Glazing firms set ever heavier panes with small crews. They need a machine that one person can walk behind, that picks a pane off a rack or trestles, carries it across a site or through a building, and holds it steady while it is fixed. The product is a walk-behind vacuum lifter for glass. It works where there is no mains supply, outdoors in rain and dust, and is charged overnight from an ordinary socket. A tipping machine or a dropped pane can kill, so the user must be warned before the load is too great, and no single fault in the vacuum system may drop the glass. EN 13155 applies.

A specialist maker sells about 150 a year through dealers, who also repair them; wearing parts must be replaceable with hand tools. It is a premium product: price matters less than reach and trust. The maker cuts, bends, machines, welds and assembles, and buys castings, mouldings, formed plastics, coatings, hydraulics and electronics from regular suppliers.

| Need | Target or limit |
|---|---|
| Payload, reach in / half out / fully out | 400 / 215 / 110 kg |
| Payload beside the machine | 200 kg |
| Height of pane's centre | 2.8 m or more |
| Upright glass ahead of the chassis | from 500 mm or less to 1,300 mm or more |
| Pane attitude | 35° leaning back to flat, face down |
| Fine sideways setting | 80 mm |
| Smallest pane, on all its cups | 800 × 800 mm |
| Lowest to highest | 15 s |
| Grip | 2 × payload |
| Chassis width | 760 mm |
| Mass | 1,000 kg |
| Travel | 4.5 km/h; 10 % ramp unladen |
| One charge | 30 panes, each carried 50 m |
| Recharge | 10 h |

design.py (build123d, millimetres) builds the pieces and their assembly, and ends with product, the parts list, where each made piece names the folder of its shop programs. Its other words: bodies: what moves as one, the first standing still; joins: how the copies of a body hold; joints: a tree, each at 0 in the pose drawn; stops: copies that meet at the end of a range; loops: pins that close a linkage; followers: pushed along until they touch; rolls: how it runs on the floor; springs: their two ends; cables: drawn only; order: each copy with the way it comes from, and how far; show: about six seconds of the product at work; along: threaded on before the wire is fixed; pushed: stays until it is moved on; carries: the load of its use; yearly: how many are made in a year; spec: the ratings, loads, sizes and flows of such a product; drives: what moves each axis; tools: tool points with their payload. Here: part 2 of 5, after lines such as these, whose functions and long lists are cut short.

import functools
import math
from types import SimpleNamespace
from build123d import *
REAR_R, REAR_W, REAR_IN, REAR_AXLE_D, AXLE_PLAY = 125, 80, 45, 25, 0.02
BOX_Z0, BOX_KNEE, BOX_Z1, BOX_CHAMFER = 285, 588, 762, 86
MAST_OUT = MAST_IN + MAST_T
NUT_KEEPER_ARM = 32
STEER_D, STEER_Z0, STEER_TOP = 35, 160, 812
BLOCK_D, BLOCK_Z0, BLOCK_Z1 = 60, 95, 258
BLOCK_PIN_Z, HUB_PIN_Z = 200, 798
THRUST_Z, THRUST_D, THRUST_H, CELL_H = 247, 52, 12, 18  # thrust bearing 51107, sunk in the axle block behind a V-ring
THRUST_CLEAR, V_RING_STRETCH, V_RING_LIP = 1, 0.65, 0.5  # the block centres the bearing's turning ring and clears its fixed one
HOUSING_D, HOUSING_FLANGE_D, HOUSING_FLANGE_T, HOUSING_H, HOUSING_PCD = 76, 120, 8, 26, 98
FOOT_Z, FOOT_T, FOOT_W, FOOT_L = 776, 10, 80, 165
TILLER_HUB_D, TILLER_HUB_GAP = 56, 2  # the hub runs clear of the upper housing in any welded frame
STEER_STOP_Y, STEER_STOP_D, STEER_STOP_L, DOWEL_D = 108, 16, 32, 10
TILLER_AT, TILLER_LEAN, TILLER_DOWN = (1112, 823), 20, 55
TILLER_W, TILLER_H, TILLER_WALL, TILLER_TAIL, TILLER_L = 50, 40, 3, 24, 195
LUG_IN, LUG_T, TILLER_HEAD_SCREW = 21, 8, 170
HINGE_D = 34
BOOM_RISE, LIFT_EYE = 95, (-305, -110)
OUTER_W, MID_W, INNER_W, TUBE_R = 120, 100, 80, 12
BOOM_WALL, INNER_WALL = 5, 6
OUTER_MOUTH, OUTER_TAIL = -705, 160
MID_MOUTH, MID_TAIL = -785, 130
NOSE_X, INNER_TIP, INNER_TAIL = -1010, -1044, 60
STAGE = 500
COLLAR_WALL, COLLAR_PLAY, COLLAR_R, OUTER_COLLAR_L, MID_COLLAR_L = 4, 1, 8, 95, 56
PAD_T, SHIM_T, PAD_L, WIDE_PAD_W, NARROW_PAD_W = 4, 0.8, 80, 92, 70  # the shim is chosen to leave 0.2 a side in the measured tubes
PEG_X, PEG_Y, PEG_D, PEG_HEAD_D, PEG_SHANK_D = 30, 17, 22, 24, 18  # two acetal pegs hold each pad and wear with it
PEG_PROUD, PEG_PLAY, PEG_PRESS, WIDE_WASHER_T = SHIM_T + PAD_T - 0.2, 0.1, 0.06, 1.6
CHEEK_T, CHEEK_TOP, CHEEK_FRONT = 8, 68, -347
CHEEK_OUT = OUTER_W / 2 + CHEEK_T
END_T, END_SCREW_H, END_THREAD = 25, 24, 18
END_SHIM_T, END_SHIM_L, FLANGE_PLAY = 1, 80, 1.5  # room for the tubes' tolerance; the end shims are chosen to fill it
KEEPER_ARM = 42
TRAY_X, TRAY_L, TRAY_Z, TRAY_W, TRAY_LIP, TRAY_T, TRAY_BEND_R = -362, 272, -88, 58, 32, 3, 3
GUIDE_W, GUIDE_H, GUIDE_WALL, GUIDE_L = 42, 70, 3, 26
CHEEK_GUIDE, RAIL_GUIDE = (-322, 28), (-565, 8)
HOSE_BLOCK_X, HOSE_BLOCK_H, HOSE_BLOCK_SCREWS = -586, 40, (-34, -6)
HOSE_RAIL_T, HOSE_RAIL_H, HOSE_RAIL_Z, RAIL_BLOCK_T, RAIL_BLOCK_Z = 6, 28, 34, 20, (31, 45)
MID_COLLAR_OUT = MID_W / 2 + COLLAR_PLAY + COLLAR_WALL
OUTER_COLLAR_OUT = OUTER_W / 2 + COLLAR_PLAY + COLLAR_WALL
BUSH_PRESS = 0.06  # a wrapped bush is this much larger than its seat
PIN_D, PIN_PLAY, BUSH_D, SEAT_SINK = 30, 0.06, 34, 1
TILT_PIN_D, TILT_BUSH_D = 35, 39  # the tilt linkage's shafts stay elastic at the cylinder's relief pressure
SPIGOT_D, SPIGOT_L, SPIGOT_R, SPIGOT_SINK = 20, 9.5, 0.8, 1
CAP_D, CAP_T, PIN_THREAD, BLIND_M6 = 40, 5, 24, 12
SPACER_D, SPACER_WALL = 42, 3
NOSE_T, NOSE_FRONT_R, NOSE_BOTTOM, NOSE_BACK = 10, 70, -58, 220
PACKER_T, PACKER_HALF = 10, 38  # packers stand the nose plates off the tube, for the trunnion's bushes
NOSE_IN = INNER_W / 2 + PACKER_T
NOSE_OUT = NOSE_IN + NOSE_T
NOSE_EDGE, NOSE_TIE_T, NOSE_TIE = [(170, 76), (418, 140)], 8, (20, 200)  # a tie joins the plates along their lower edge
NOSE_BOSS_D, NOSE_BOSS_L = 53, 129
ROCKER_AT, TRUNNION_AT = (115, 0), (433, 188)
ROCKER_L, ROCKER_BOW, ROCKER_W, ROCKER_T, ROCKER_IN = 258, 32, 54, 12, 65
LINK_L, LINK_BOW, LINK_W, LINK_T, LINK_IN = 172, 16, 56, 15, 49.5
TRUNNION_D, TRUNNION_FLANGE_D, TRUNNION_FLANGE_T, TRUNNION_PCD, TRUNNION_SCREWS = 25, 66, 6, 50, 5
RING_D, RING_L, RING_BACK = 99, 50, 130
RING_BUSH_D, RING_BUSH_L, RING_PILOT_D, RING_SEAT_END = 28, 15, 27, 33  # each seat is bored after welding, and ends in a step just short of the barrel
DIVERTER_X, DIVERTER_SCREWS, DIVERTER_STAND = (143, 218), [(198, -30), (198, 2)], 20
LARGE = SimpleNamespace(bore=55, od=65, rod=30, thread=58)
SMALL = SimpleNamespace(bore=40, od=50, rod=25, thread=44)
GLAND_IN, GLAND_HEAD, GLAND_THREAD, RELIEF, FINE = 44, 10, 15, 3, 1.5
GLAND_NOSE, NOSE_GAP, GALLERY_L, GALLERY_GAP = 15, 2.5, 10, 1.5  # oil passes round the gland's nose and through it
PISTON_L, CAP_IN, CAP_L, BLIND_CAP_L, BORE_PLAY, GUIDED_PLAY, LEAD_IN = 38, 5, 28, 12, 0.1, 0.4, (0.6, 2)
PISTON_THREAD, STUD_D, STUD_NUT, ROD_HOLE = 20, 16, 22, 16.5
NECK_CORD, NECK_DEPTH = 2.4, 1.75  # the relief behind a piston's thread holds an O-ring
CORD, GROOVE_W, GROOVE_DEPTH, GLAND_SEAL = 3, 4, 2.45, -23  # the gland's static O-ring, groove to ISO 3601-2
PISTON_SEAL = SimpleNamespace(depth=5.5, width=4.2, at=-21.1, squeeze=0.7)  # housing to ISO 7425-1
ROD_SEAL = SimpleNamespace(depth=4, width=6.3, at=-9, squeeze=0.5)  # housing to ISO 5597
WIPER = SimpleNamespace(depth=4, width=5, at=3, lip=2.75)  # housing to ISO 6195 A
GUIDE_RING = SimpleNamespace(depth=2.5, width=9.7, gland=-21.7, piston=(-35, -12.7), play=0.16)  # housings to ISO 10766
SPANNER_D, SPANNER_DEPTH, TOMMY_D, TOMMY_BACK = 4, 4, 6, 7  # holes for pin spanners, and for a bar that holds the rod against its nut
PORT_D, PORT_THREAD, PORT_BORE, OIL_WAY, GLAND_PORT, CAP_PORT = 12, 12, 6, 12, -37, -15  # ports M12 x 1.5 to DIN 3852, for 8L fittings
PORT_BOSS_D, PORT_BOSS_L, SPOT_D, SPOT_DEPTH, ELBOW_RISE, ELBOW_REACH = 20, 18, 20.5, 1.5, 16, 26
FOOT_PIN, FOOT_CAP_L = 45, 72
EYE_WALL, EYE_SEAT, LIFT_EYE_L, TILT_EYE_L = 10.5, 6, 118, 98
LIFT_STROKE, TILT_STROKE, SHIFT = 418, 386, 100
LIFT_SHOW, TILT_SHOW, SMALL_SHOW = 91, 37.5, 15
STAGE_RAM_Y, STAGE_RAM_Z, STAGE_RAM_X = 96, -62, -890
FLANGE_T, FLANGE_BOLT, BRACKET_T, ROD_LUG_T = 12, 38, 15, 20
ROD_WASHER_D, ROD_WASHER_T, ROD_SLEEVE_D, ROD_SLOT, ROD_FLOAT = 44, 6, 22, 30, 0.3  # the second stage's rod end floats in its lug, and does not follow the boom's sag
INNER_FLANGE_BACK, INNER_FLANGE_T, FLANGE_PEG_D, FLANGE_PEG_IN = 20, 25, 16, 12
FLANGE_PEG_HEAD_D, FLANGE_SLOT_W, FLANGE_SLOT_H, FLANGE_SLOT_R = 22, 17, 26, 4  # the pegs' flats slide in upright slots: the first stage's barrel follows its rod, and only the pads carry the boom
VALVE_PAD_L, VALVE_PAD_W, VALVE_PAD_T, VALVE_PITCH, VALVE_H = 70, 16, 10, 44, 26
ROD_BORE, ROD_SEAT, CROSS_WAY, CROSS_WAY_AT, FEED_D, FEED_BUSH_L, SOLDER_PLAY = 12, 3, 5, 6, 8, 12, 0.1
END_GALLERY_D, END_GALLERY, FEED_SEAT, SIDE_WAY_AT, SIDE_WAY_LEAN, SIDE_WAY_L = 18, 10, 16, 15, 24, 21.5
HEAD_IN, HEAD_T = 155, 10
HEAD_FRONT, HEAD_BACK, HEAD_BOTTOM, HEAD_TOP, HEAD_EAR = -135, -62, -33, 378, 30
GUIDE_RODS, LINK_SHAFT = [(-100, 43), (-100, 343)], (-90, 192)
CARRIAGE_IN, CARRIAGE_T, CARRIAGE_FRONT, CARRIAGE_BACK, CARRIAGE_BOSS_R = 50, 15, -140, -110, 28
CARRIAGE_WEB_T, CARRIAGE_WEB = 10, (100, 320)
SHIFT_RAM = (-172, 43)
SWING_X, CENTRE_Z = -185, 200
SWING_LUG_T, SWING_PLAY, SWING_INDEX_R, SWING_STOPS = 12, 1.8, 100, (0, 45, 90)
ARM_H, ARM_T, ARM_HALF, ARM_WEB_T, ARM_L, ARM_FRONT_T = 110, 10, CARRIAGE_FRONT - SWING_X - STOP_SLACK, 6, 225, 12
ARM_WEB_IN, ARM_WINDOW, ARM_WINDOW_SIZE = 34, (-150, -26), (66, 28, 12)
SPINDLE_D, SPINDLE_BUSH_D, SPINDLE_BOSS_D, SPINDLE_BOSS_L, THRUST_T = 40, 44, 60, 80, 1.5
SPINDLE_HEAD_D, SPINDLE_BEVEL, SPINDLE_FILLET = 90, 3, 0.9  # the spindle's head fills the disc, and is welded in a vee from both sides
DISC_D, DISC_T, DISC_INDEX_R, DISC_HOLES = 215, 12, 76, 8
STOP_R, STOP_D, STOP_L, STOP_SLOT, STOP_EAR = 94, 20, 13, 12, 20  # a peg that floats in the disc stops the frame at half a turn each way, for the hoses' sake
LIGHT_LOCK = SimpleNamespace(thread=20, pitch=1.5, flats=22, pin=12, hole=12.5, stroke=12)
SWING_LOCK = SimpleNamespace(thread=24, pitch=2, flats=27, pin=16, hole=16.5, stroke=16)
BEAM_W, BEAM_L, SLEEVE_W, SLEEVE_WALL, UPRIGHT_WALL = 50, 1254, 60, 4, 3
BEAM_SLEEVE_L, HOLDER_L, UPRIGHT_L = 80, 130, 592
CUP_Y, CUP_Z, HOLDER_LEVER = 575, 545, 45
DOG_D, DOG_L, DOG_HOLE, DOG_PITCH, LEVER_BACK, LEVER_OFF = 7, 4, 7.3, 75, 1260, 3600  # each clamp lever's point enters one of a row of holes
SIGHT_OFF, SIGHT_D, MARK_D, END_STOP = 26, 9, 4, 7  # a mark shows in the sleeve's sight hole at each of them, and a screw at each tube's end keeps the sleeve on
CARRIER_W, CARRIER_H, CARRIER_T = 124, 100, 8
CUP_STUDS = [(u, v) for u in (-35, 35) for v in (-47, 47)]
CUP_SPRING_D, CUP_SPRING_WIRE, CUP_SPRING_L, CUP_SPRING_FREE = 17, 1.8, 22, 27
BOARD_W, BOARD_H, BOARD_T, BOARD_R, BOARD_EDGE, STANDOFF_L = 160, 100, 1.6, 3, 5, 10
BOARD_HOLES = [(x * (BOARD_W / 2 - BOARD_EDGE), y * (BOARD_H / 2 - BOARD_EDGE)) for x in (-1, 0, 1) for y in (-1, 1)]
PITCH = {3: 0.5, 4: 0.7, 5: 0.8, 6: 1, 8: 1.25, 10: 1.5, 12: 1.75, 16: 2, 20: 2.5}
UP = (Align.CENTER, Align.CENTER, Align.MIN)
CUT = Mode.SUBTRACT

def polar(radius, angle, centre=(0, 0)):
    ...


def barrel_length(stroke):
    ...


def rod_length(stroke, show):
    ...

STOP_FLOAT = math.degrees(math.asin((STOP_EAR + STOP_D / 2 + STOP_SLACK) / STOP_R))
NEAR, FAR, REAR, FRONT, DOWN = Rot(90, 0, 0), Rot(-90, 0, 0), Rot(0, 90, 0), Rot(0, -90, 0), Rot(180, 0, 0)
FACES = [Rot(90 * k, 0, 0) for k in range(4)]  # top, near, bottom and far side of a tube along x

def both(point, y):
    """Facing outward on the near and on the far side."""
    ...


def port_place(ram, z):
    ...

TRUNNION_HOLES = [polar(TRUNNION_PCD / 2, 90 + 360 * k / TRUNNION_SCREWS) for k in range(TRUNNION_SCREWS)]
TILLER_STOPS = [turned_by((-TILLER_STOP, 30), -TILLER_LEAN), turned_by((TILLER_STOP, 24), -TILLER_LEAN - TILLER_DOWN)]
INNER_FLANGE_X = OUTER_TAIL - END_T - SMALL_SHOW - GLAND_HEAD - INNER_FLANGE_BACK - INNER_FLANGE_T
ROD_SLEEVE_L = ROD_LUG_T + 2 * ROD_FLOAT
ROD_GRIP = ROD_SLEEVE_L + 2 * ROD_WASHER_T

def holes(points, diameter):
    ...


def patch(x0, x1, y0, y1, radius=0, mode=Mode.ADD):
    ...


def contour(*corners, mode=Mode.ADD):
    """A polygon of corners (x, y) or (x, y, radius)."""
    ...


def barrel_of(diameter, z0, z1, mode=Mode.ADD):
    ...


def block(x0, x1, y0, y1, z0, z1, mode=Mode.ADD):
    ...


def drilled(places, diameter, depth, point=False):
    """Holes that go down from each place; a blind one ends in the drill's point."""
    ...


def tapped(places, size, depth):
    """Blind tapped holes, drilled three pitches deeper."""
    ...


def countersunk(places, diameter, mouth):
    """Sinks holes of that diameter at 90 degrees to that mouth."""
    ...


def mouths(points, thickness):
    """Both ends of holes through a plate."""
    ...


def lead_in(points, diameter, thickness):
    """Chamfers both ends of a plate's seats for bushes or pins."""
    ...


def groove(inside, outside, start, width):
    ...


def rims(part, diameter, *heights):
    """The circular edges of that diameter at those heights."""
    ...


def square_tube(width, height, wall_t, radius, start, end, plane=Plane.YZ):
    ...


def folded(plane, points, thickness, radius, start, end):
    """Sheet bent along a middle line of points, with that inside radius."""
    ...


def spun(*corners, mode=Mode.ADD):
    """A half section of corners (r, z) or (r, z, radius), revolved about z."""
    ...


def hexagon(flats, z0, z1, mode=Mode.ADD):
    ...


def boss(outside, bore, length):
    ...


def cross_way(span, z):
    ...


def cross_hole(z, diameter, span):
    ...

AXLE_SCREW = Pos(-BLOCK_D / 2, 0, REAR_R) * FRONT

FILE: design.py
def make_axle_block():
    with BuildPart() as hub:
        barrel_of(BLOCK_D, BLOCK_Z0, BLOCK_Z1)
        barrel_of(STEER_D, STEER_Z0, BLOCK_Z1, CUT)
        barrel_of(THRUST_D, THRUST_Z, BLOCK_Z1, CUT)
        barrel_of(THRUST_D + THRUST_CLEAR, THRUST_Z + THRUST_H / 3, BLOCK_Z1, CUT)
        chamfer(rims(hub, BLOCK_D, BLOCK_Z0, BLOCK_Z1) + rims(hub, STEER_D, THRUST_Z), 1)
        cross_hole(BLOCK_PIN_Z, DOWEL_D, BLOCK_D)
        cross_hole(REAR_R, REAR_AXLE_D, BLOCK_D)
        drilled([AXLE_SCREW], 10, BLOCK_D / 2)
    return hub.part


def pin(diameter, length, spigot=0):
    """A pin tapped M10 at both ends; with spigots, it spaces two plates."""
    end = length / 2 + spigot
    with BuildPart() as bar:
        barrel_of(diameter, -length / 2, length / 2)
        chamfer(bar.edges().filter_by(GeomType.CIRCLE), 0.5 if spigot else 1)
        if spigot:
            barrel_of(SPIGOT_D - PIN_PLAY, -end, end)
            chamfer(rims(bar, SPIGOT_D - PIN_PLAY, -end, end), 0.5)
            fillet(rims(bar, SPIGOT_D - PIN_PLAY, -length / 2, length / 2), SPIGOT_R)
        tapped([Pos(0, 0, end), Pos(0, 0, -end) * DOWN], 10, PIN_THREAD)
    return bar.part


def make_rear_axle():
    return pin(REAR_AXLE_D - AXLE_PLAY, 2 * (REAR_IN + REAR_W) + 1)


def make_tiller_hub():
    with BuildPart() as hub:
        barrel_of(TILLER_HUB_D, BOX_Z1 + HOUSING_FLANGE_T + TILLER_HUB_GAP, STEER_TOP)
        barrel_of(STEER_D, BOX_Z1, STEER_TOP, CUT)
        chamfer(hub.edges().filter_by(GeomType.CIRCLE), 0.5)
        cross_hole(HUB_PIN_Z, DOWEL_D, TILLER_HUB_D)
    return hub.part


def make_tiller_foot():
    with BuildPart() as foot:
        with BuildSketch():
            contour((0, -FOOT_W / 2), (FOOT_L, -FOOT_W / 2, 10), (FOOT_L, FOOT_W / 2, 10), (0, FOOT_W / 2))
            Circle(FOOT_W / 2)
            holes([(0, 0)], TILLER_HUB_D + 0.4)
        extrude(amount=FOOT_T)
    return foot.part


def make_tiller_lug():
    base = FOOT_Z + FOOT_T - TILLER_AT[1]
    with BuildPart() as lug:
        with BuildSketch():
            contour((-60, base), (35, base), (46, -24, 10), (30, 16, 20), (-8, 52, 10), (-32, 50, 10))
            holes([(0, 0)], 11)
            holes(TILLER_STOPS, DOWEL_D)
        extrude(amount=LUG_T)
    return lug.part


TILLER_CABLE = Pos(-TILLER_W / 2, 0, 62) * FRONT


def make_tiller_tube():
    with BuildPart() as tube:
        square_tube(TILLER_W, TILLER_H, TILLER_WALL, 5, -TILLER_TAIL, TILLER_L, Plane.XY)
        cross_hole(0, HINGE_D, TILLER_H)
        drilled(both((0, TILLER_HEAD_SCREW), TILLER_H / 2), 9, TILLER_WALL)
        drilled([TILLER_CABLE], 14, TILLER_WALL)
    return tube.part


# ---------------------------------------------------------------- boom
def round_tube(x, out, sideways=(0,)):
    """Places on the four faces of a tube along x, facing outward."""
    return [Pos(x, 0, 0) * face * Pos(0, y, out) for face in FACES for y in sideways]


def peg_places(x, out):
    return round_tube(x, out, (-PEG_Y, PEG_Y))


END_SCREWS = [(OUTER_TAIL - END_T / 2, z) for z in (-END_SCREW_H, END_SCREW_H)]
FLANGE_PEGS = both((INNER_FLANGE_X + INNER_FLANGE_T / 2, 0), MID_W / 2)
END_SIDE, INNER_FLANGE_SIDE = (width - 2 * (BOOM_WALL + play) for width, play in ((OUTER_W, END_SHIM_T), (MID_W, FLANGE_PLAY)))
HOSE_BLOCK_HOLES = [Pos(HOSE_BLOCK_X, y, -OUTER_W / 2) * DOWN for y in HOSE_BLOCK_SCREWS]
NOSE_HOLES = [place for x in (0, ROCKER_AT[0]) for place in both((NOSE_X + x, 0), INNER_W / 2)]


def side_holes(side, heights, thickness):
    """In the two side edges of a square plate."""
    return [Pos(hand * side / 2, z, thickness / 2) * turn for hand, turn in ((-1, FRONT), (1, REAR)) for z in heights]


def make_outer_tube():
    with BuildPart() as tube:
        square_tube(OUTER_W, OUTER_W, BOOM_WALL, TUBE_R, OUTER_MOUTH, OUTER_TAIL)
        drilled(peg_places(OUTER_MOUTH + PEG_X, OUTER_W / 2), PEG_D, BOOM_WALL)
        drilled([place for at in END_SCREWS for place in both(at, OUTER_W / 2)], 11, BOOM_WALL)
        drilled([*round_tube(OUTER_MOUTH + PEG_X, OUTER_W / 2), *HOSE_BLOCK_HOLES], 6, BOOM_WALL)
    return tube.part


def make_mid_tube():
    with BuildPart() as tube:
        square_tube(MID_W, MID_W, BOOM_WALL, TUBE_R, MID_MOUTH, MID_TAIL)
        drilled(peg_places(MID_MOUTH + PEG_X, MID_W / 2), PEG_D, BOOM_WALL)
        drilled(round_tube(MID_MOUTH + PEG_X, MID_W / 2), 6, BOOM_WALL)
        drilled(peg_places(MID_TAIL - PEG_X, MID_W / 2), PEG_SHANK_D, BOOM_WALL)
        with BuildSketch(*FLANGE_PEGS):
            RectangleRounded(FLANGE_SLOT_W, FLANGE_SLOT_H, FLANGE_SLOT_R)
        extrude(amount=-BOOM_WALL, mode=CUT)
    return tube.part


def make_inner_tube():
    with BuildPart() as tube:
        square_tube(INNER_W, INNER_W, INNER_WALL, TUBE_R, INNER_TIP, INNER_TAIL)
        drilled(peg_places(INNER_TAIL - PEG_X, INNER_W / 2), PEG_SHANK_D, INNER_WALL)
        drilled(NOSE_HOLES, NOSE_BOSS_D + 0.5, INNER_WALL)
    return tube.part


def collar(half, length):
    with BuildPart() as band:
        square_tube(2 * half, 2 * half, COLLAR_WALL, COLLAR_R, 0, length)
        drilled(peg_places(PEG_X, half), PEG_HEAD_D, COLLAR_WALL)
        drilled(round_tube(PEG_X, half), 6.6, COLLAR_WALL)
    return band.part


def make_outer_collar():
    return collar(OUTER_COLLAR_OUT, OUTER_COLLAR_L)


def make_mid_collar():
    return collar(MID_COLLAR_OUT, MID_COLLAR_L)


def wear_plate(width, thickness, play=0):
    """It spans the tube's flat, so that the side walls take the load. The middle hole clears a screw's tip."""
    with BuildPart() as pad:
        with BuildSketch():
            patch(2, 2 + PAD_L, -width / 2, width / 2, 4)
            holes([(PEG_X, -PEG_Y), (PEG_X, PEG_Y)], PEG_D + play)
            holes([(PEG_X, 0)], 7)
        extrude(amount=thickness)
    return pad.part


def make_wide_pad():
    return wear_plate(WIDE_PAD_W, PAD_T)


def make_narrow_pad():
    return wear_plate(NARROW_PAD_W, PAD_T)


def make_wide_shim():
    return wear_plate(WIDE_PAD_W, SHIM_T, 0.5)


def make_narrow_shim():
    return wear_plate(NARROW_PAD_W, SHIM_T, 0.5)


def stepped_peg(below, depth, above, height):
    """z = 0 on its shoulder, which lies on the tube's outside."""
    with BuildPart() as peg:
        barrel_of(below, -depth, 0)
        barrel_of(above, 0, height)
        chamfer(rims(peg, below, -depth) + rims(peg, above, height), 0.5)
    return peg.part


def make_mouth_peg():
    return stepped_peg(PEG_D - PEG_PLAY, BOOM_WALL + PEG_PROUD, PEG_HEAD_D - PEG_PLAY, COLLAR_PLAY + COLLAR_WALL)


def make_tail_peg():
    return stepped_peg(PEG_SHANK_D + PEG_PRESS, BOOM_WALL, PEG_D + PEG_PRESS, PEG_PROUD)


def make_cheek():
    with BuildPart() as cheek:
        with BuildSketch():
            contour((CHEEK_FRONT, CHEEK_TOP, 8), (CHEEK_FRONT, -153, 40), (-150, -143, 50), (-78, -80, 14), (-22, -152, 42), (OUTER_TAIL, -100, 8), (OUTER_TAIL, CHEEK_TOP, 5))
            holes([(0, -BOOM_RISE), LIFT_EYE], PIN_D)
            holes([(KEEPER_ARM, -BOOM_RISE), CHEEK_GUIDE], 6)
            holes(END_SCREWS, 11)
        extrude(amount=CHEEK_T)
        lead_in([(0, -BOOM_RISE), LIFT_EYE], PIN_D, CHEEK_T)
    return cheek.part


def make_lifting_eye():
    with BuildPart() as eye:
        with BuildSketch():
            contour((-40, 0), (40, 0), (40, 8), (0, 52, 24), (-40, 8))
            holes([(0, 19)], 20)
        extrude(amount=12)
    return eye.part


TRAY_LINE = [(0, TRAY_T / 2), (TRAY_T / 2 - TRAY_W, TRAY_T / 2), (TRAY_T / 2 - TRAY_W, TRAY_LIP)]


def make_hose_tray():
    with BuildPart() as tray:
        folded(Plane.YZ, TRAY_LINE, TRAY_T, TRAY_BEND_R, 0, TRAY_L)
    return tray.part


def make_hose_guide():
    with BuildPart() as guide:
        square_tube(GUIDE_H, GUIDE_W, GUIDE_WALL, 8, -GUIDE_L / 2, GUIDE_L / 2)
        drilled([(0, 0, GUIDE_W / 2)], 12, GUIDE_WALL)  # lets the screw and its key through
        drilled([Pos(0, 0, -GUIDE_W / 2) * DOWN], 6.6, GUIDE_WALL)
    return guide.part


def make_rail_block():
    with BuildPart() as stand:
        with BuildSketch():
            patch(MID_MOUTH + 8, MID_MOUTH + MID_COLLAR_L - 6, *RAIL_BLOCK_Z, 2)
        extrude(amount=RAIL_BLOCK_T)
    return stand.part


def make_hose_rail():
    x0, x1, z0, z1 = MID_MOUTH + 4, RAIL_GUIDE[0] + 16, HOSE_RAIL_Z - HOSE_RAIL_H / 2, HOSE_RAIL_Z + HOSE_RAIL_H / 2
    with BuildPart() as rail:
        with BuildSketch():
            contour((x0, z0, 4), (x1 - 70, z0, 20), (x1 - 36, RAIL_GUIDE[1] - 16, 10), (x1, RAIL_GUIDE[1] - 16, 6), (x1, z1, 6), (x0, z1, 4))
            holes([RAIL_GUIDE], 6)
        extrude(amount=HOSE_RAIL_T)
    return rail.part


END_FRONT, END_VALVE = Pos(0, 0, 0) * DOWN, Pos(0, SIDE_WAY_AT / 2, END_T)
END_STEPS = [(SMALL.rod, ROD_SEAT), (END_GALLERY_D, END_GALLERY), (FEED_D + SOLDER_PLAY, FEED_SEAT)]
END_SIDE_WAY = Pos(0, SIDE_WAY_AT, END_T) * Rot(-SIDE_WAY_LEAN, 0, 0) * Pos(0, 0, CROSS_WAY / 2)
END_VALVE_HOLES = [END_VALVE * Pos(u * VALVE_PITCH / 2, 0, 0) for u in (-1, 1)]
END_SCREW_HOLES = side_holes(END_SIDE, (-END_SCREW_H, END_SCREW_H), END_T)


def make_boom_end():
    """Closes the outer tube, holds the first stage's rod, and leads the oil into it from the holding valve."""
    with BuildPart() as end:
        with BuildSketch():
            RectangleRounded(END_SIDE, END_SIDE, 9)
        extrude(amount=END_T)
        for diameter, depth in (*END_STEPS, (PORT_BORE, END_T)):
            drilled([END_FRONT], diameter, depth)
        drilled([END_SIDE_WAY], CROSS_WAY, SIDE_WAY_L, point=True)
        tapped(END_VALVE_HOLES, 6, BLIND_M6)
        tapped(END_SCREW_HOLES, 10, END_THREAD)
    return end.part


def make_end_shim():
    with BuildPart() as shim:
        with BuildSketch():
            RectangleRounded(END_T, END_SHIM_L, 3)
            holes([(0, -END_SCREW_H), (0, END_SCREW_H)], 11)
        extrude(amount=END_SHIM_T)
    return shim.part


def make_ram_bracket():
    half, y, z, ear = MID_COLLAR_OUT, STAGE_RAM_Y, STAGE_RAM_Z, FLANGE_BOLT + 14
    with BuildPart() as bracket:
        with BuildSketch():
            contour((half, z + ear), (half, -half, COLLAR_R), (15, -half), (15, -half - 14, 4), (y - 18, z - ear, 10), (y + 18, z - ear, 8), (y + 18, z + ear, 8))
            holes([(y, z)], SMALL.od + 1)
            patch(y, y + 30, z - SMALL.od / 2 - 0.5, z + SMALL.od / 2 + 0.5, mode=CUT)
            holes([(y, z + u * FLANGE_BOLT) for u in (-1, 1)], 10)
        extrude(amount=BRACKET_T)
    return bracket.part


def make_nose_plate():
    x, z = TRUNNION_AT
    with BuildPart() as plate:
        with BuildSketch():
            contour((-NOSE_FRONT_R + 16, NOSE_BOTTOM, 20), (NOSE_BACK, NOSE_BOTTOM, 10), (NOSE_BACK, 48, 6), (170, 48, 6), (*NOSE_EDGE[0], 10), (*NOSE_EDGE[1], 60), (x + 44, z - 40, 36), (x + 44, z + 46, 40),
                    (300, 204, 200), (150, 153, 300), (-NOSE_FRONT_R + 16, 60, 46))
            holes([(0, 0), ROCKER_AT], NOSE_BOSS_D + 0.4)
            holes([TRUNNION_AT], TRUNNION_D)
            holes([(x + u, z + v) for u, v in TRUNNION_HOLES], 6)
            holes(DIVERTER_SCREWS, 8)
        extrude(amount=NOSE_T)
    return plate.part


def make_nose_packer():
    with BuildPart() as packer:
        with BuildSketch():
            patch(-PACKER_HALF, NOSE_BACK - 6, -PACKER_HALF, PACKER_HALF, 12)
            holes([(0, 0), ROCKER_AT], NOSE_BOSS_D + 0.4)
        extrude(amount=PACKER_T)
    return packer.part


def make_nose_tie():
    with BuildPart() as tie:
        with BuildSketch():
            patch(*NOSE_TIE, -NOSE_IN, NOSE_IN)
        extrude(amount=NOSE_TIE_T)
    return tie.part


def make_nose_boss():
    return boss(NOSE_BOSS_D, TILT_BUSH_D, NOSE_BOSS_L)


def make_nose_cap():
    with BuildPart() as cap:
        with BuildSketch():
            RectangleRounded(INNER_W - 6, INNER_W - 6, TUBE_R - 3)
        extrude(amount=6)
    return cap.part


def make_rod_lug():
    half, y, z, ear, inside, outside = INNER_W / 2, STAGE_RAM_Y, STAGE_RAM_Z, 30, NOSE_IN - 0.2, NOSE_OUT + 0.2
    with BuildPart() as lug:
        with BuildSketch():
            contour((-inside, -half), (-inside, NOSE_BOTTOM), (-NOSE_OUT, NOSE_BOTTOM), (-NOSE_OUT, NOSE_BOTTOM - 8, 3), (half - 10, z - ear, 30), (y + 24, z - ear, 6), (y + 24, z + ear, 6), (outside, z + ear),
                    (outside, NOSE_BOTTOM), (inside, NOSE_BOTTOM), (inside, -half))
            holes([(y, z)], ROD_SLOT)
            patch(y, y + 30, z - ROD_SLOT / 2, z + ROD_SLOT / 2, mode=CUT)
        extrude(amount=ROD_LUG_T)
    return lug.part


def make_diverter_stand():
    (x, z0), (_, z1) = DIVERTER_SCREWS
    with BuildPart() as stand:
        with BuildSketch():
            patch(x - 15, x + 15, z0 - 14, z1 + 14, 6)
            holes(DIVERTER_SCREWS, 9)
        extrude(amount=DIVERTER_STAND)
    return stand.part


def bow(length, rise, width, bore, thickness):
    with BuildPart() as bar:
        with BuildSketch():
            with BuildLine(mode=Mode.PRIVATE):
                spine = ThreePointArc((0, 0), (length / 2, -rise), (length, 0))
            SlotArc(spine, width)
            holes([(0, 0), (length, 0)], bore)
        extrude(amount=thickness)
    return bar.part


ROCKER_MOUTHS = mouths([(0, 0), (ROCKER_L, 0)], ROCKER_T)


def make_rocker():
    with BuildPart() as rocker:
        add(bow(ROCKER_L, ROCKER_BOW, ROCKER_W, SPIGOT_D, ROCKER_T))
        countersunk(ROCKER_MOUTHS, SPIGOT_D, SPIGOT_D + 2 * SPIGOT_SINK)
    return rocker.part


def make_link():
    with BuildPart() as link:
        add(bow(LINK_L, LINK_BOW, LINK_W, TILT_BUSH_D, LINK_T))
        lead_in([(0, 0), (LINK_L, 0)], TILT_BUSH_D, LINK_T)
    return link.part


def make_pivot_pin():
    return pin(PIN_D - PIN_PLAY, 2 * CHEEK_OUT - 0.4)


SWING_OUT = ARM_H / 2 + SWING_PLAY + SWING_LUG_T
SWING_END = SWING_OUT + 0.25


def make_swing_pin():
    """Longer than the lugs' span, so that its caps don't draw them onto the arm."""
    return pin(PIN_D - PIN_PLAY, 2 * SWING_END)


def make_foot_pin():
    return pin(PIN_D - PIN_PLAY, 2 * MAST_OUT - 0.4)


def make_rocker_shaft():
    return pin(TILT_PIN_D - PIN_PLAY, 2 * ROCKER_IN, SPIGOT_L)


def make_tilt_shaft():
    return pin(TILT_PIN_D - PIN_PLAY, 2 * HEAD_IN, SPIGOT_L)


def make_head_shaft():
    return pin(PIN_D - PIN_PLAY, 2 * HEAD_IN, SPIGOT_L)


def washer_plate(outside, bore, thickness):
    with BuildPart() as cap:
        with BuildSketch():
            Circle(outside / 2)
            holes([(0, 0)], bore)
        extrude(amount=thickness)
    return cap.part


def make_pin_cap():
    return washer_plate(CAP_D, 10.5, CAP_T)


def teardrop(radius, arm, tip):
    """A keeper's outline, with the hole for its screw."""
    lean = math.degrees(math.acos((radius - tip) / arm))
    Circle(radius)
    with Locations((arm, 0)):
        Circle(tip)
    contour(polar(radius, -lean), polar(tip, -lean, (arm, 0)), polar(tip, lean, (arm, 0)), polar(radius, lean))
    holes([(arm, 0)], 6.6)


def make_pivot_keeper():
    with BuildPart() as keeper:
        with BuildSketch():
            teardrop(CAP_D / 2 + 2, KEEPER_ARM, 10)
            holes([(0, 0)], 10.5)
        extrude(amount=CAP_T)
    return keeper.part


def make_nut_keeper():
    """Keeps the nut of a leg's pivot from turning."""
    with BuildPart() as keeper:
        with BuildSketch():
            teardrop(CAP_D / 2 + 2, NUT_KEEPER_ARM, 9)
            RegularPolygon(9.25, 6, major_radius=False, mode=CUT)
        extrude(amount=CAP_T)
    return keeper.part


def make_shaft_spacer():
    with BuildPart() as spacer:
        barrel_of(SPACER_D, 0, HEAD_IN - ROCKER_IN)
        barrel_of(SPACER_D - 2 * SPACER_WALL, 0, HEAD_IN - ROCKER_IN, CUT)
    return spacer.part


def make_trunnion_pin():
    reach = NOSE_OUT - LARGE.od / 2 - 0.5
    with BuildPart() as stub:
        barrel_of(TRUNNION_FLANGE_D, 0, TRUNNION_FLANGE_T)
        barrel_of(TRUNNION_D - PIN_PLAY, -reach, 0)
        chamfer(rims(stub, TRUNNION_D - PIN_PLAY, -reach) + rims(stub, TRUNNION_FLANGE_D, TRUNNION_FLANGE_T), 0.8)
        drilled([(*at, TRUNNION_FLANGE_T) for at in TRUNNION_HOLES], 6.6, TRUNNION_FLANGE_T)
    return stub.part


# ---------------------------------------------------------------- cylinders
def port(ram, z, depth):
    """A spot face on the -x side, and an oil hole of that depth."""
    drilled([port_place(ram, z)], SPOT_D, SPOT_DEPTH)
    drilled([port_place(ram, z)], PORT_BORE, depth, point=True)


def barrel(ram, stroke, ported=True):
    """Honed tube, threaded at its mouth for the gland, with a lead-in for the seals."""
    with BuildPart() as tube:
        barrel_of(ram.od, -barrel_length(stroke), 0)
        barrel_of(ram.bore, -barrel_length(stroke), 0, CUT)
        barrel_of(ram.thread, -GLAND_THREAD, 0, CUT)
        barrel_of(ram.thread + 0.4, -GLAND_THREAD - RELIEF, -GLAND_THREAD, CUT)
        with Locations(Pos(0, 0, -GLAND_THREAD - RELIEF) * DOWN):
            Cone(ram.bore / 2 + LEAD_IN[0], ram.bore / 2, LEAD_IN[1], align=UP, mode=CUT)
        if ported:
            port(ram, GLAND_PORT, (ram.od - ram.bore) / 2 + 1)
    return tube.part


def make_lift_barrel():
    return barrel(LARGE, LIFT_STROKE)


def make_tilt_barrel():
    return barrel(LARGE, TILT_STROKE)


def make_inner_barrel():
    return barrel(SMALL, STAGE, ported=False)


def make_stage_barrel():
    return barrel(SMALL, STAGE)


def make_shift_barrel():
    return barrel(SMALL, SHIFT)


def make_port_boss():
    with BuildPart() as stub:
        barrel_of(PORT_BOSS_D, 0, PORT_BOSS_L)
        chamfer(stub.edges().filter_by(GeomType.CIRCLE), 0.5)
        barrel_of(PORT_D, 0, PORT_BOSS_L, CUT)
    return stub.part


GLAND_WAY = CROSS_WAY_AT - GLAND_IN


def gland_holes(ram):
    return [Pos(0, u * (ram.od / 2 - 4.5), GLAND_HEAD) for u in (-1, 1)]


def gland(ram):
    """From the inside out: oil gallery, guide ring, rod seal and wiper."""
    spigot, nose, bore = ram.bore - BORE_PLAY, ram.bore - 2 * NOSE_GAP, ram.rod + GUIDED_PLAY
    with BuildPart() as head:
        barrel_of(ram.od, 0, GLAND_HEAD)
        barrel_of(spigot, GLAND_NOSE - GLAND_IN, 0)
        barrel_of(nose, -GLAND_IN, 0)
        spun((0, -GLAND_THREAD), (spigot / 2, -GLAND_THREAD), (ram.thread / 2, (ram.thread - spigot) / 2 - GLAND_THREAD), (ram.thread / 2, -RELIEF), (0, -RELIEF))
        chamfer(rims(head, ram.od, GLAND_HEAD) + rims(head, spigot, GLAND_NOSE - GLAND_IN), 0.8)
        groove(ram.bore - 2 * GROOVE_DEPTH, ram.od, GLAND_SEAL - GROOVE_W / 2, GROOVE_W)
        barrel_of(bore, -GLAND_IN, GLAND_HEAD, CUT)
        barrel_of(ram.rod + 2 * GALLERY_GAP, -GLAND_IN, GALLERY_L - GLAND_IN, CUT)
        for seal, z in ((GUIDE_RING, GUIDE_RING.gland), (ROD_SEAL, ROD_SEAL.at), (WIPER, WIPER.at)):
            barrel_of(ram.rod + 2 * seal.depth, z, z + seal.width, CUT)
        barrel_of(ram.rod + 2 * WIPER.lip, WIPER.at, GLAND_HEAD, CUT)
        cross_hole(GLAND_WAY, CROSS_WAY, nose)
        drilled(gland_holes(ram), SPANNER_D, SPANNER_DEPTH, point=True)
    return head.part


def make_large_gland():
    return gland(LARGE)


def make_small_gland():
    return gland(SMALL)


def piston_holes(ram):
    return [Pos(0, u * (PISTON_THREAD + ram.bore - 2 * GUIDE_RING.depth) / 4, -PISTON_L) * DOWN for u in (-1, 1)]

def piston(ram):
    """A seal between two guide rings."""
    with BuildPart() as disc:
        barrel_of(ram.bore - GUIDED_PLAY, -PISTON_L, 0)
        chamfer(disc.edges().filter_by(GeomType.CIRCLE), 0.8)
        for seal, z in ((PISTON_SEAL, PISTON_SEAL.at), *((GUIDE_RING, z) for z in GUIDE_RING.piston)):
            groove(ram.bore - 2 * seal.depth, ram.od, z, seal.width)
        barrel_of(PISTON_THREAD, -PISTON_L, 0, CUT)
        barrel_of(PISTON_THREAD + 0.1, -2 * PITCH[PISTON_THREAD], 0, CUT)  # plain, for the rod's O-ring
        chamfer(rims(disc, PISTON_THREAD + 0.1, 0), 0.5)
        drilled(piston_holes(ram), SPANNER_D, SPANNER_DEPTH, point=True)
    return disc.part


def make_large_piston():
    return piston(LARGE)


def make_small_piston():
    return piston(SMALL)


OIL_WAY_L = CAP_IN - CAP_PORT + 5


def end_cap(ram, length):
    with BuildPart() as cap:
        barrel_of(ram.od, -length, 0)
        barrel_of(ram.bore - BORE_PLAY, 0, CAP_IN)
        chamfer(rims(cap, ram.od, -length) + rims(cap, ram.bore - BORE_PLAY, CAP_IN), 1)
        if length == BLIND_CAP_L:
            drilled([(0, 0, CAP_IN)], END_GALLERY_D, 1, point=True)  # clears the feed tube's mouth
        else:
            drilled([(0, 0, CAP_IN)], OIL_WAY, OIL_WAY_L, point=True)
            port(ram, CAP_PORT, ram.od / 2 - 3)
    return cap.part


def make_foot_cap():
    with BuildPart() as cap:
        add(end_cap(LARGE, FOOT_CAP_L))
        drilled([port_place(LARGE, CAP_PORT)], PORT_D, SPOT_DEPTH + PORT_THREAD)
        drilled([port_place(LARGE, CAP_PORT)], PORT_D - FINE, LARGE.od / 2 - 3, point=True)
        cross_hole(-FOOT_PIN, BUSH_D, LARGE.od)
    return cap.part


def make_large_cap():
    return end_cap(LARGE, CAP_L)


def make_small_cap():
    return end_cap(SMALL, CAP_L)


def make_blind_cap():
    return end_cap(SMALL, BLIND_CAP_L)


def rod_threads(stroke, show, stud=0):
    """Size, from and to of each thread on a rod."""
    length = rod_length(stroke, show)
    return [(PISTON_THREAD, 1 - PISTON_L, -2 * PITCH[PISTON_THREAD])] + ([(STUD_D, length + stud, length + 2 * PITCH[STUD_D])] if stud else [])


def rod(ram, stroke, show, stud=0):
    """Chromed bar, threaded for the piston; one with a stud for a nut has a hole to hold it by."""
    length = rod_length(stroke, show)
    with BuildPart() as bar:
        barrel_of(ram.rod - PIN_PLAY, 0, length)
        chamfer(bar.edges().filter_by(GeomType.CIRCLE), 0.5)
        for size, tip, root in rod_threads(stroke, show, stud):
            barrel_of(size - 2 * NECK_DEPTH, *sorted((root, 0 if tip < 0 else length)))
            barrel_of(size, *sorted((tip, root)))
            chamfer(rims(bar, size, tip), 1.5)
        if stud:
            cross_hole(length - TOMMY_BACK, TOMMY_D, ram.rod)
    return bar.part


def make_lift_rod():
    return rod(LARGE, LIFT_STROKE, LIFT_SHOW)


def make_tilt_rod():
    return rod(LARGE, TILT_STROKE, TILT_SHOW)


def make_hollow_rod():
    with BuildPart() as bar:
        add(rod(SMALL, STAGE, SMALL_SHOW + ROD_SEAT))
        barrel_of(ROD_BORE, -PISTON_L, rod_length(STAGE, SMALL_SHOW + ROD_SEAT), CUT)
        cross_hole(CROSS_WAY_AT, CROSS_WAY, SMALL.rod)
    return bar.part


def make_stage_rod():
    return rod(SMALL, STAGE, SMALL_SHOW, ROD_GRIP + STUD_NUT)


def make_shift_rod():
    return rod(SMALL, SHIFT, SMALL_SHOW, HEAD_T + STUD_NUT)


def sleeve_of(bore, outside, z0, z1):
    with BuildPart() as tube:
        barrel_of(outside, z0, z1)
        barrel_of(bore, z0, z1, CUT)
    return tube.part


def make_feed_tube():
    return sleeve_of(PORT_BORE, FEED_D, 1 - PISTON_L, rod_length(STAGE, SMALL_SHOW) + FEED_SEAT)


def make_feed_bush():
    """Closes the space round the feed tube at the piston."""
    return sleeve_of(FEED_D + SOLDER_PLAY, ROD_BORE - SOLDER_PLAY, 1 - PISTON_L, 1 - PISTON_L + FEED_BUSH_L)


def make_rod_sleeve():
    return sleeve_of(STUD_D + 1, ROD_SLEEVE_D, 0, ROD_SLEEVE_L)


def make_rod_washer():
    return washer_plate(ROD_WASHER_D, ROD_HOLE, ROD_WASHER_T)


def rod_eye(bush, length):
    with BuildPart() as eye:
        add(boss(bush + 2 * EYE_WALL, bush, length))
        drilled([cross_way(bush + 2 * EYE_WALL, 0)], LARGE.rod + 0.5, EYE_SEAT)
    return eye.part


def make_lift_eye():
    return rod_eye(BUSH_D, LIFT_EYE_L)


def make_tilt_eye():
    return rod_eye(TILT_BUSH_D, TILT_EYE_L)


RING_SEATS, RING_SEAT_DEPTH = both((0, 0), RING_D / 2), RING_D / 2 - RING_SEAT_END


def make_trunnion_ring():
    with BuildPart() as ring:
        add(boss(RING_D, LARGE.od + 0.2, RING_L))
        cross_hole(0, RING_PILOT_D, RING_D)
        drilled(RING_SEATS, RING_BUSH_D, RING_SEAT_DEPTH)
    return ring.part


def make_ram_flange():
    with BuildPart() as flange:
        with BuildSketch():
            contour((0, -37, 30), (FLANGE_BOLT + 14, -14, 10), (FLANGE_BOLT + 14, 14, 10), (0, 37, 30), (-FLANGE_BOLT - 14, 14, 10), (-FLANGE_BOLT - 14, -14, 10))
            holes([(0, 0)], SMALL.od + 0.4)
            holes([(u * FLANGE_BOLT, 0) for u in (-1, 1)], 11)
        extrude(amount=FLANGE_T)
    return flange.part


FLANGE_PEG_HOLES = side_holes(INNER_FLANGE_SIDE, [0], INNER_FLANGE_T)
FLANGE_PEG_L, FLANGE_PEG_FLATS = BOOM_WALL + FLANGE_PLAY + FLANGE_PEG_IN - 0.5, FLANGE_SLOT_W - PEG_PLAY


def make_inner_flange():
    """Holds the first stage's barrel inside the middle tube, on two pegs with which it can tilt, rise and fall."""
    with BuildPart() as flange:
        with BuildSketch():
            RectangleRounded(INNER_FLANGE_SIDE, INNER_FLANGE_SIDE, 9)
            holes([(0, 0)], SMALL.od + 0.4)
        extrude(amount=INNER_FLANGE_T)
        drilled(FLANGE_PEG_HOLES, FLANGE_PEG_D, FLANGE_PEG_IN, point=True)
    return flange.part


def make_flange_peg():
    """The pad over it keeps it in; it is drawn out by its thread."""
    with BuildPart() as peg:
        barrel_of(FLANGE_PEG_D - PEG_PLAY, -FLANGE_PEG_L, 0)
        barrel_of(FLANGE_PEG_HEAD_D, -BOOM_WALL, 0)
        chamfer(rims(peg, FLANGE_PEG_D - PEG_PLAY, -FLANGE_PEG_L) + rims(peg, FLANGE_PEG_HEAD_D, 0), 0.5)
        with BuildSketch():
            Circle(FLANGE_PEG_HEAD_D)
            Rectangle(FLANGE_PEG_FLATS, FLANGE_SLOT_H, mode=CUT)
        extrude(amount=-BOOM_WALL, mode=CUT)
        barrel_of(6, -FLANGE_PEG_L, 0, CUT)
    return peg.part


def make_valve_pad():
    with BuildPart() as pad:
        with BuildSketch():
            RectangleRounded(VALVE_PAD_L, VALVE_PAD_W, 2)
            holes([(u * VALVE_PITCH / 2, 0) for u in (-1, 1)], 6)
        extrude(amount=VALVE_PAD_T)
    return pad.part


# ---------------------------------------------------------------- head
HEAD_SHAFTS = [(0, 0), LINK_SHAFT, *GUIDE_RODS]
HEAD_MOUTHS = mouths(HEAD_SHAFTS, HEAD_T)


def head_plate(anchor):
    x, z = SHIFT_RAM
    ear = [(HEAD_FRONT, z + 46, 8), (x - 18, z + 24, 6), (x - 18, z - 24, 6), (HEAD_FRONT, z - 46, 8)] if anchor else []
    with BuildPart() as plate:
        with BuildSketch():
            contour((HEAD_FRONT, HEAD_BOTTOM, 14), (HEAD_EAR, HEAD_BOTTOM, 22), (HEAD_EAR, -HEAD_BOTTOM, 22), (HEAD_BACK, -HEAD_BOTTOM, 12), (HEAD_BACK, HEAD_TOP, 24), (HEAD_FRONT, HEAD_TOP, 16), *ear)
            holes(HEAD_SHAFTS, SPIGOT_D)
            if anchor:
                holes([SHIFT_RAM], ROD_HOLE)
                patch(x - 30, x, z - ROD_HOLE / 2, z + ROD_HOLE / 2, mode=CUT)
        extrude(amount=HEAD_T)
        countersunk(HEAD_MOUTHS, SPIGOT_D, SPIGOT_D + 2 * SPIGOT_SINK)
    return plate.part


def make_near_head_plate():
    return head_plate(False)


def make_far_head_plate():
    return head_plate(True)


def carriage_side(saddle):
    (x, low), (_, high), r, (ram_x, ram_z) = *GUIDE_RODS, CARRIAGE_BOSS_R, SHIFT_RAM
    reach = FLANGE_BOLT + 14
    ear = [(CARRIAGE_FRONT, ram_z + reach + 12, 10), (ram_x - 16, ram_z + reach, 8), (ram_x - 16, ram_z - reach, 8), (CARRIAGE_FRONT - 12, ram_z - reach, 10), (CARRIAGE_FRONT + 12, low - r, 10)] if saddle else [(CARRIAGE_FRONT, low - r, 20)]
    deep, link_z = LINK_SHAFT[0] - LINK_W / 2 - 3, LINK_SHAFT[1]
    scoop = [(CARRIAGE_BACK, link_z - 44, 20), (deep, link_z - 20, 20), (deep, link_z + 28, 20), (CARRIAGE_BACK, link_z + 56, 20)]  # clears the link
    with BuildPart() as side:
        with BuildSketch():
            contour((x + r, low - r, r - 1), (x + r, low + 12, 20), (CARRIAGE_BACK, low + 75, 30), *scoop, (CARRIAGE_BACK, high - 60, 30), (x + r, high - 12, 20), (x + r, high + r, r - 1), (CARRIAGE_FRONT, high + r, 20), *ear)
            holes(GUIDE_RODS, BUSH_D)
            if saddle:
                holes([SHIFT_RAM], SMALL.od + 1)
                patch(ram_x - 30, ram_x, ram_z - SMALL.od / 2 - 0.5, ram_z + SMALL.od / 2 + 0.5, mode=CUT)
                holes([(ram_x, ram_z + u * FLANGE_BOLT) for u in (-1, 1)], 10)
        extrude(amount=CARRIAGE_T)
        lead_in(GUIDE_RODS, BUSH_D, CARRIAGE_T)
    return side.part


def make_near_carriage_side():
    return carriage_side(True)


def make_far_carriage_side():
    return carriage_side(False)


def make_carriage_web():
    with BuildPart() as web:
        with BuildSketch():
            patch(-CARRIAGE_IN, CARRIAGE_IN, *CARRIAGE_WEB)
        extrude(amount=CARRIAGE_WEB_T)
    return web.part


def swing_lug(latch):
    root = CARRIAGE_FRONT - SWING_X
    tip = [(-SWING_INDEX_R - 24, 24, 22), (-SWING_INDEX_R - 24, -24, 22)] if latch else [(-34, 34, 30), (-34, -34, 30)]
    with BuildPart() as lug:
        with BuildSketch():
            contour((root, -CARRIAGE_IN), (root, CARRIAGE_IN), *tip)
            holes([(0, 0)], PIN_D)
            if latch:
                holes([(-SWING_INDEX_R, 0)], SWING_LOCK.thread)
        extrude(amount=SWING_LUG_T)
        lead_in([(0, 0)], PIN_D, SWING_LUG_T)
    return lug.part


def make_upper_swing_lug():
    return swing_lug(True)


def make_lower_swing_lug():
    return swing_lug(False)


def arm_plate(sector):
    """Its heel and its near edge meet the carriage at the two ends of the swing; the round between them runs clear."""
    half = ARM_HALF
    with BuildPart() as plate:
        with BuildSketch():
            contour((-ARM_L, -half), (half, -half, half + 8), (half, half, 5), (-ARM_L, half))
            if sector:
                r = SWING_INDEX_R + 20
                contour((20, half), (20, r, 10), (-r, r, r - 2), (-r, 0), (20, 0))
                holes([polar(SWING_INDEX_R, 180 - angle) for angle in SWING_STOPS], SWING_LOCK.hole)
            holes([(0, 0)], BUSH_D)
        extrude(amount=ARM_T)
        lead_in([(0, 0)], BUSH_D, ARM_T)
    return plate.part


def make_upper_arm_plate():
    return arm_plate(True)


def make_lower_arm_plate():
    return arm_plate(False)


def make_arm_web():
    half = ARM_H / 2 - ARM_T
    with BuildPart() as web:
        with BuildSketch():
            patch(-ARM_L, -42, -half, half)
            with Locations(ARM_WINDOW):
                RectangleRounded(*ARM_WINDOW_SIZE, mode=CUT)
        extrude(amount=ARM_WEB_T)
    return web.part


def make_arm_front():
    """The ear that carries the plunger is also the stop for the disc's peg."""
    half, neck, top = ARM_HALF + 4, STOP_R - 22, STOP_R + 10
    with BuildPart() as front:
        with BuildSketch():
            contour((-half, -ARM_H / 2 - 4, 5), (half, -ARM_H / 2 - 4, 5), (half, ARM_H / 2 + 4, 10), (STOP_EAR, neck, 4), (STOP_EAR, top, 8), (-STOP_EAR, top, 8), (-STOP_EAR, neck, 4), (-half, ARM_H / 2 + 4, 10))
            holes([(0, 0)], SPINDLE_BOSS_D + 0.4)
            holes([(0, DISC_INDEX_R)], LIGHT_LOCK.thread)
        extrude(amount=ARM_FRONT_T)
    return front.part


def make_spindle_boss():
    return boss(SPINDLE_BOSS_D, SPINDLE_BUSH_D, SPINDLE_BOSS_L)


SPINDLE_L = SPINDLE_BOSS_L + 2 * THRUST_T + 0.2


def make_spindle():
    with BuildPart() as spindle:
        barrel_of(SPINDLE_HEAD_D, -DISC_T, 0)
        chamfer(spindle.edges().filter_by(GeomType.CIRCLE), SPINDLE_BEVEL)
        barrel_of(SPINDLE_D - PIN_PLAY, 0, SPINDLE_L)
        fillet(rims(spindle, SPINDLE_D - PIN_PLAY, 0), SPINDLE_FILLET)
        chamfer(rims(spindle, SPINDLE_D - PIN_PLAY, SPINDLE_L), 0.8)
        barrel_of(16.5, SPINDLE_L, SPINDLE_L + 5)
        barrel_of(20, SPINDLE_L + 5, SPINDLE_L + 34)
        chamfer(rims(spindle, 20, SPINDLE_L + 34), 1.5)
    return spindle.part


def make_spindle_washer():
    return washer_plate(58, 20.5, 6)


def make_index_disc():
    with BuildPart() as disc:
        with BuildSketch():
            Circle(DISC_D / 2)
            holes([(0, 0)], SPINDLE_HEAD_D + 0.4)
            with PolarLocations(DISC_INDEX_R, DISC_HOLES):
                Circle(LIGHT_LOCK.hole / 2, mode=CUT)
            with BuildLine(mode=Mode.PRIVATE):
                track = CenterArc((0, 0), STOP_R, 180 - STOP_FLOAT, 2 * STOP_FLOAT)
            SlotArc(track, STOP_SLOT, mode=CUT)
        extrude(amount=DISC_T)
    return disc.part


STOP_NECK = DISC_T + 0.3


def make_stop_peg():
    with BuildPart() as peg:
        barrel_of(STOP_D, 0, STOP_L)
        barrel_of(STOP_SLOT - PEG_PLAY, -STOP_NECK, 0)
        chamfer(rims(peg, STOP_D, STOP_L) + rims(peg, STOP_SLOT - PEG_PLAY, -STOP_NECK), 0.5)
        tapped([Pos(0, 0, -STOP_NECK) * DOWN], 6, BLIND_M6)
    return peg.part


# ---------------------------------------------------------------- cup frame
BEAM_HOLES = [Pos(BEAM_W / 2, 0, hand * (CUP_Y - k * DOG_PITCH)) * REAR for hand in (-1, 1) for k in range(6)]
UPRIGHT_HOLES = [Pos(BEAM_W / 2, 0, CUP_Z - HOLDER_LEVER - k * DOG_PITCH) * REAR for k in range(7)]  # the last also drains the plating bath
BEAM_MARKS, UPRIGHT_MARKS = ([Pos(0, 0, SIGHT_OFF) * place for place in row] for row in (BEAM_HOLES, UPRIGHT_HOLES))
BEAM_STOPS = [Pos(BEAM_W / 2, 0, hand * (BEAM_L / 2 - END_STOP)) * REAR for hand in (1, -1)]
UPRIGHT_STOP = Pos(BEAM_W / 2, 0, SLEEVE_W / 2 + UPRIGHT_L - END_STOP) * REAR


def make_cross_beam():
    with BuildPart() as beam:
        square_tube(BEAM_W, BEAM_W, SLEEVE_WALL, 7, -BEAM_L / 2, BEAM_L / 2, Plane.XY)
        drilled(BEAM_HOLES, DOG_HOLE, SLEEVE_WALL)
        drilled(BEAM_MARKS, MARK_D, SLEEVE_WALL)
        drilled(BEAM_STOPS, 6, SLEEVE_WALL)
    return beam.part


def make_upright():
    with BuildPart() as post:
        square_tube(BEAM_W, BEAM_W, UPRIGHT_WALL, 6, SLEEVE_W / 2, SLEEVE_W / 2 + UPRIGHT_L, Plane.XY)
        drilled(UPRIGHT_HOLES, DOG_HOLE, UPRIGHT_WALL)
        drilled(UPRIGHT_MARKS, MARK_D, UPRIGHT_WALL)
        drilled([UPRIGHT_STOP], 6, UPRIGHT_WALL)
    return post.part


def sleeve_holes(lever):
    """For the clamp lever, and to sight the marks by."""
    return [(Pos(SLEEVE_W / 2, 0, z - lever) * REAR, diameter) for z, diameter in ((0, 11), (SIGHT_OFF, SIGHT_D))]


def sleeve(length, lever):
    with BuildPart() as tube:
        square_tube(SLEEVE_W, SLEEVE_W, SLEEVE_WALL, 7, -length / 2, length / 2, Plane.XY)
        for place, diameter in sleeve_holes(lever):
            drilled([place], diameter, SLEEVE_WALL)
    return tube.part


def make_beam_sleeve():
    return sleeve(BEAM_SLEEVE_L, 0)


def make_cup_sleeve():
    return sleeve(HOLDER_L, HOLDER_LEVER)


def make_cup_carrier():
    with BuildPart() as carrier:
        with BuildSketch():
            RectangleRounded(CARRIER_H, CARRIER_W, 14)
            holes(CUP_STUDS, 12.4)
        extrude(amount=CARRIER_T)
    return carrier.part


def make_cup_spring():
    with BuildPart() as spring:
        barrel_of(CUP_SPRING_D, 0, CUP_SPRING_L)
        barrel_of(CUP_SPRING_D - 2 * CUP_SPRING_WIRE, 0, CUP_SPRING_L, CUT)
    return spring.part


def make_logic_board():
    with BuildPart() as board:
        with BuildSketch():
            RectangleRounded(BOARD_W, BOARD_H, BOARD_R)
            holes(BOARD_HOLES, 3.2)
        extrude(amount=BOARD_T)
    return board.part


# ---------------------------------------------------------------- standard parts
@functools.cache
def button_screw(size, length):
    head, high, key = {5: (9.5, 2.75, 3), 6: (10.5, 3.3, 4), 8: (14, 4.4, 5), 10: (17.5, 5.5, 6)}[size]
    with BuildPart() as screw:
        spun((0, -length), (size / 2, -length), (size / 2, 0), (head / 2, 0), (head / 2, 0.2 * high), (0.38 * head, 0.75 * high, high), (0.22 * head, high), (0, high))
        hexagon(key, 0.45 * high, high, CUT)
    return screw.part


def set_screw(size, length):
    with BuildPart() as screw:
        barrel_of(size, -length, 0)
        hexagon(size / 2, -0.6 * size, 0, CUT)
    return screw.part


@functools.cache
def socket_screw(size, length):
    head, key = {3: (5.5, 2.5), 5: (8.5, 4), 6: (10, 5), 8: (13, 6), 10: (16, 8)}[size]
    with BuildPart() as screw:
        barrel_of(size, -length, 0)
        barrel_of(head, 0, size)
        hexagon(key, 0.45 * size, size, CUT)
    return screw.part


@functools.cache
def hex_bolt(size, length):
    flats, high = {10: (16, 6.4), 12: (18, 7.5)}[size]
    with BuildPart() as bolt:
        barrel_of(size, -length, 0)
        hexagon(flats, 0, high)
    return bolt.part


def shoulder_screw(shoulder, length):
    """ISO 7379."""
    head, high, key, size, thread = {12: (18, 9, 6, 10, 16), 16: (24, 11, 8, 12, 18)}[shoulder]
    with BuildPart() as screw:
        barrel_of(head, 0, high)
        barrel_of(shoulder - 0.05, -length, 0)
        barrel_of(size, -length - thread, -length)
        hexagon(key, 0.45 * high, high, CUT)
    return screw.part


@functools.cache
def nut(size, insert=False):
    flats, high = {5: (8, 4.7), 8: (13, 6.8), 10: (17, 8), 12: (18, 6), 16: (24, 14.8), 20: (30, 18)}[size]
    with BuildPart() as body:
        hexagon(flats, 0, high)
        if insert:
            barrel_of(0.94 * flats, high, high + 0.3 * size)
        barrel_of(size, 0, 2 * high, CUT)
    return body.part


@functools.cache
def ring(bore, outside, length, start=0):
    with BuildPart() as body:
        barrel_of(outside, start, start + length)
        if bore:
            barrel_of(bore, start, start + length, CUT)
    return body.part


@functools.cache
def bush(bore, seat, length):
    """ISO 3547, with its lead-in at both ends."""
    r = (seat + BUSH_PRESS) / 2
    with BuildPart() as body:
        spun((bore / 2, 0), (r - 0.4, 0), (r, 1.2), (r, length - 1.2), (r - 0.4, length), (bore / 2, length))
    return body.part


@functools.cache
def guide_ring(bore, play=0):
    """A length of tape, wound once round its groove."""
    with BuildPart() as band:
        add(ring(bore, bore + 2 * GUIDE_RING.depth - play, GUIDE_RING.width - 0.2, 0.1))
        block(0, bore, -1, 1, 0, GUIDE_RING.width, CUT)
    return band.part


@functools.cache
def u_cup(rod_d):
    """Its lips face the oil, toward -z; the inner one is drawn into the rod that it presses on."""
    r0, r1, top = (rod_d - PIN_PLAY) / 2, rod_d / 2 + ROD_SEAL.depth, ROD_SEAL.width
    lip = r0 - ROD_SEAL.squeeze
    with BuildPart() as seal:
        spun((lip, 0.6), (lip + 1.2, 0.6), ((r0 + r1) / 2, 3), (r1 - 1.2, 0.6), (r1, 0.6), (r1, top), (r0 + 0.1, top), (r0 + 0.1, 3), (lip, 1.4))
    return seal.part


def piston_seal(bore):
    """Its crown is drawn into the barrel that it presses on."""
    r0, r1, z0, z1 = bore / 2 - PISTON_SEAL.depth, bore / 2 + PISTON_SEAL.squeeze, PISTON_SEAL.at + 0.3, PISTON_SEAL.at + PISTON_SEAL.width - 0.3
    with BuildPart() as seal:
        spun((r0, z0, 1.5), (r1, z0, 1.5), (r1, z1, 1.5), (r0, z1, 1.5))
    return seal.part


@functools.cache
def wiper(rod_d):
    r0, r1, neck = (rod_d - PIN_PLAY) / 2, rod_d / 2 + WIPER.depth, rod_d / 2 + WIPER.lip
    with BuildPart() as seal:
        spun((r0 + 0.6, 0), (r1, 0), (r1, WIPER.width), (neck, WIPER.width), (r0 + 0.6, WIPER.width + 3), (r0, WIPER.width + 3))
    return seal.part


def make_v_ring():
    """Stretched over the axle block; its lip is drawn into the load cell that it runs on."""
    r, top = BLOCK_D / 2 - V_RING_STRETCH, THRUST_Z + THRUST_H
    with BuildPart() as seal:
        spun((r, top - 9), (r + 3.5, top - 9), (r + 5, top - 4), (r + 2.5, top - 3.5), (r + 5, top + V_RING_LIP), (r + 3.5, top + V_RING_LIP), (r, top - 3.5))
    return seal.part


@functools.cache
def o_ring(bore, cord=CORD):
    with BuildPart() as seal:
        Torus((bore + cord) / 2, cord / 2)
    return seal.part


def spring_pin(diameter, length):
    """ISO 8752, as it sits: closed in its hole, which it is 0.5 over when free."""
    return ring(0.6 * diameter, diameter + 0.08, length, -length / 2)


def standoff_of(length):
    with BuildPart() as post:
        hexagon(5.5, 0, length)
        barrel_of(3, -6, 0)
        drilled([(0, 0, length)], 3, 7)
    return post.part


def make_elbow():
    with BuildPart() as elbow:
        barrel_of(PORT_D, -10, 6)
        hexagon(17, 0, 6)
        block(-8, 8, -8, 8, 6, ELBOW_RISE + 8)
        with BuildSketch(Plane.YZ.offset(12)):
            with Locations((0, ELBOW_RISE)):
                RegularPolygon(8.5, 6, major_radius=False)
        extrude(amount=ELBOW_REACH - 12)
        with Locations(Pos(0, 0, ELBOW_RISE) * REAR):
            barrel_of(14, 8, 12)
            barrel_of(PORT_BORE, -2, ELBOW_REACH, CUT)
        barrel_of(PORT_BORE + 1, -10, ELBOW_RISE + 2, CUT)
    return elbow.part


def tube_plug(wall_t):
    with BuildPart() as plug:
        with BuildSketch():
            RectangleRounded(BEAM_W, BEAM_W, 7)
        extrude(amount=3)
        over_ribs = BEAM_W - 2 * wall_t + 0.08  # its ribs are tight in the tube
        square_tube(over_ribs, over_ribs, 2, 3, -14, 0, Plane.XY)
        drilled([Pos(BEAM_W / 2, 0, -END_STOP) * REAR], 6.5, 8)  # drilled for the stop screw
    return plug.part


def grommet(hole, plate):
    r = hole / 2
    with BuildPart() as body:
        spun((r - 4, -plate - 3), (r, -plate - 3), (r + 1.5, -plate), (r, -plate), (r, 0), (r + 3, 0), (r + 3, 3, 2), (r - 4, 3))
    return body.part
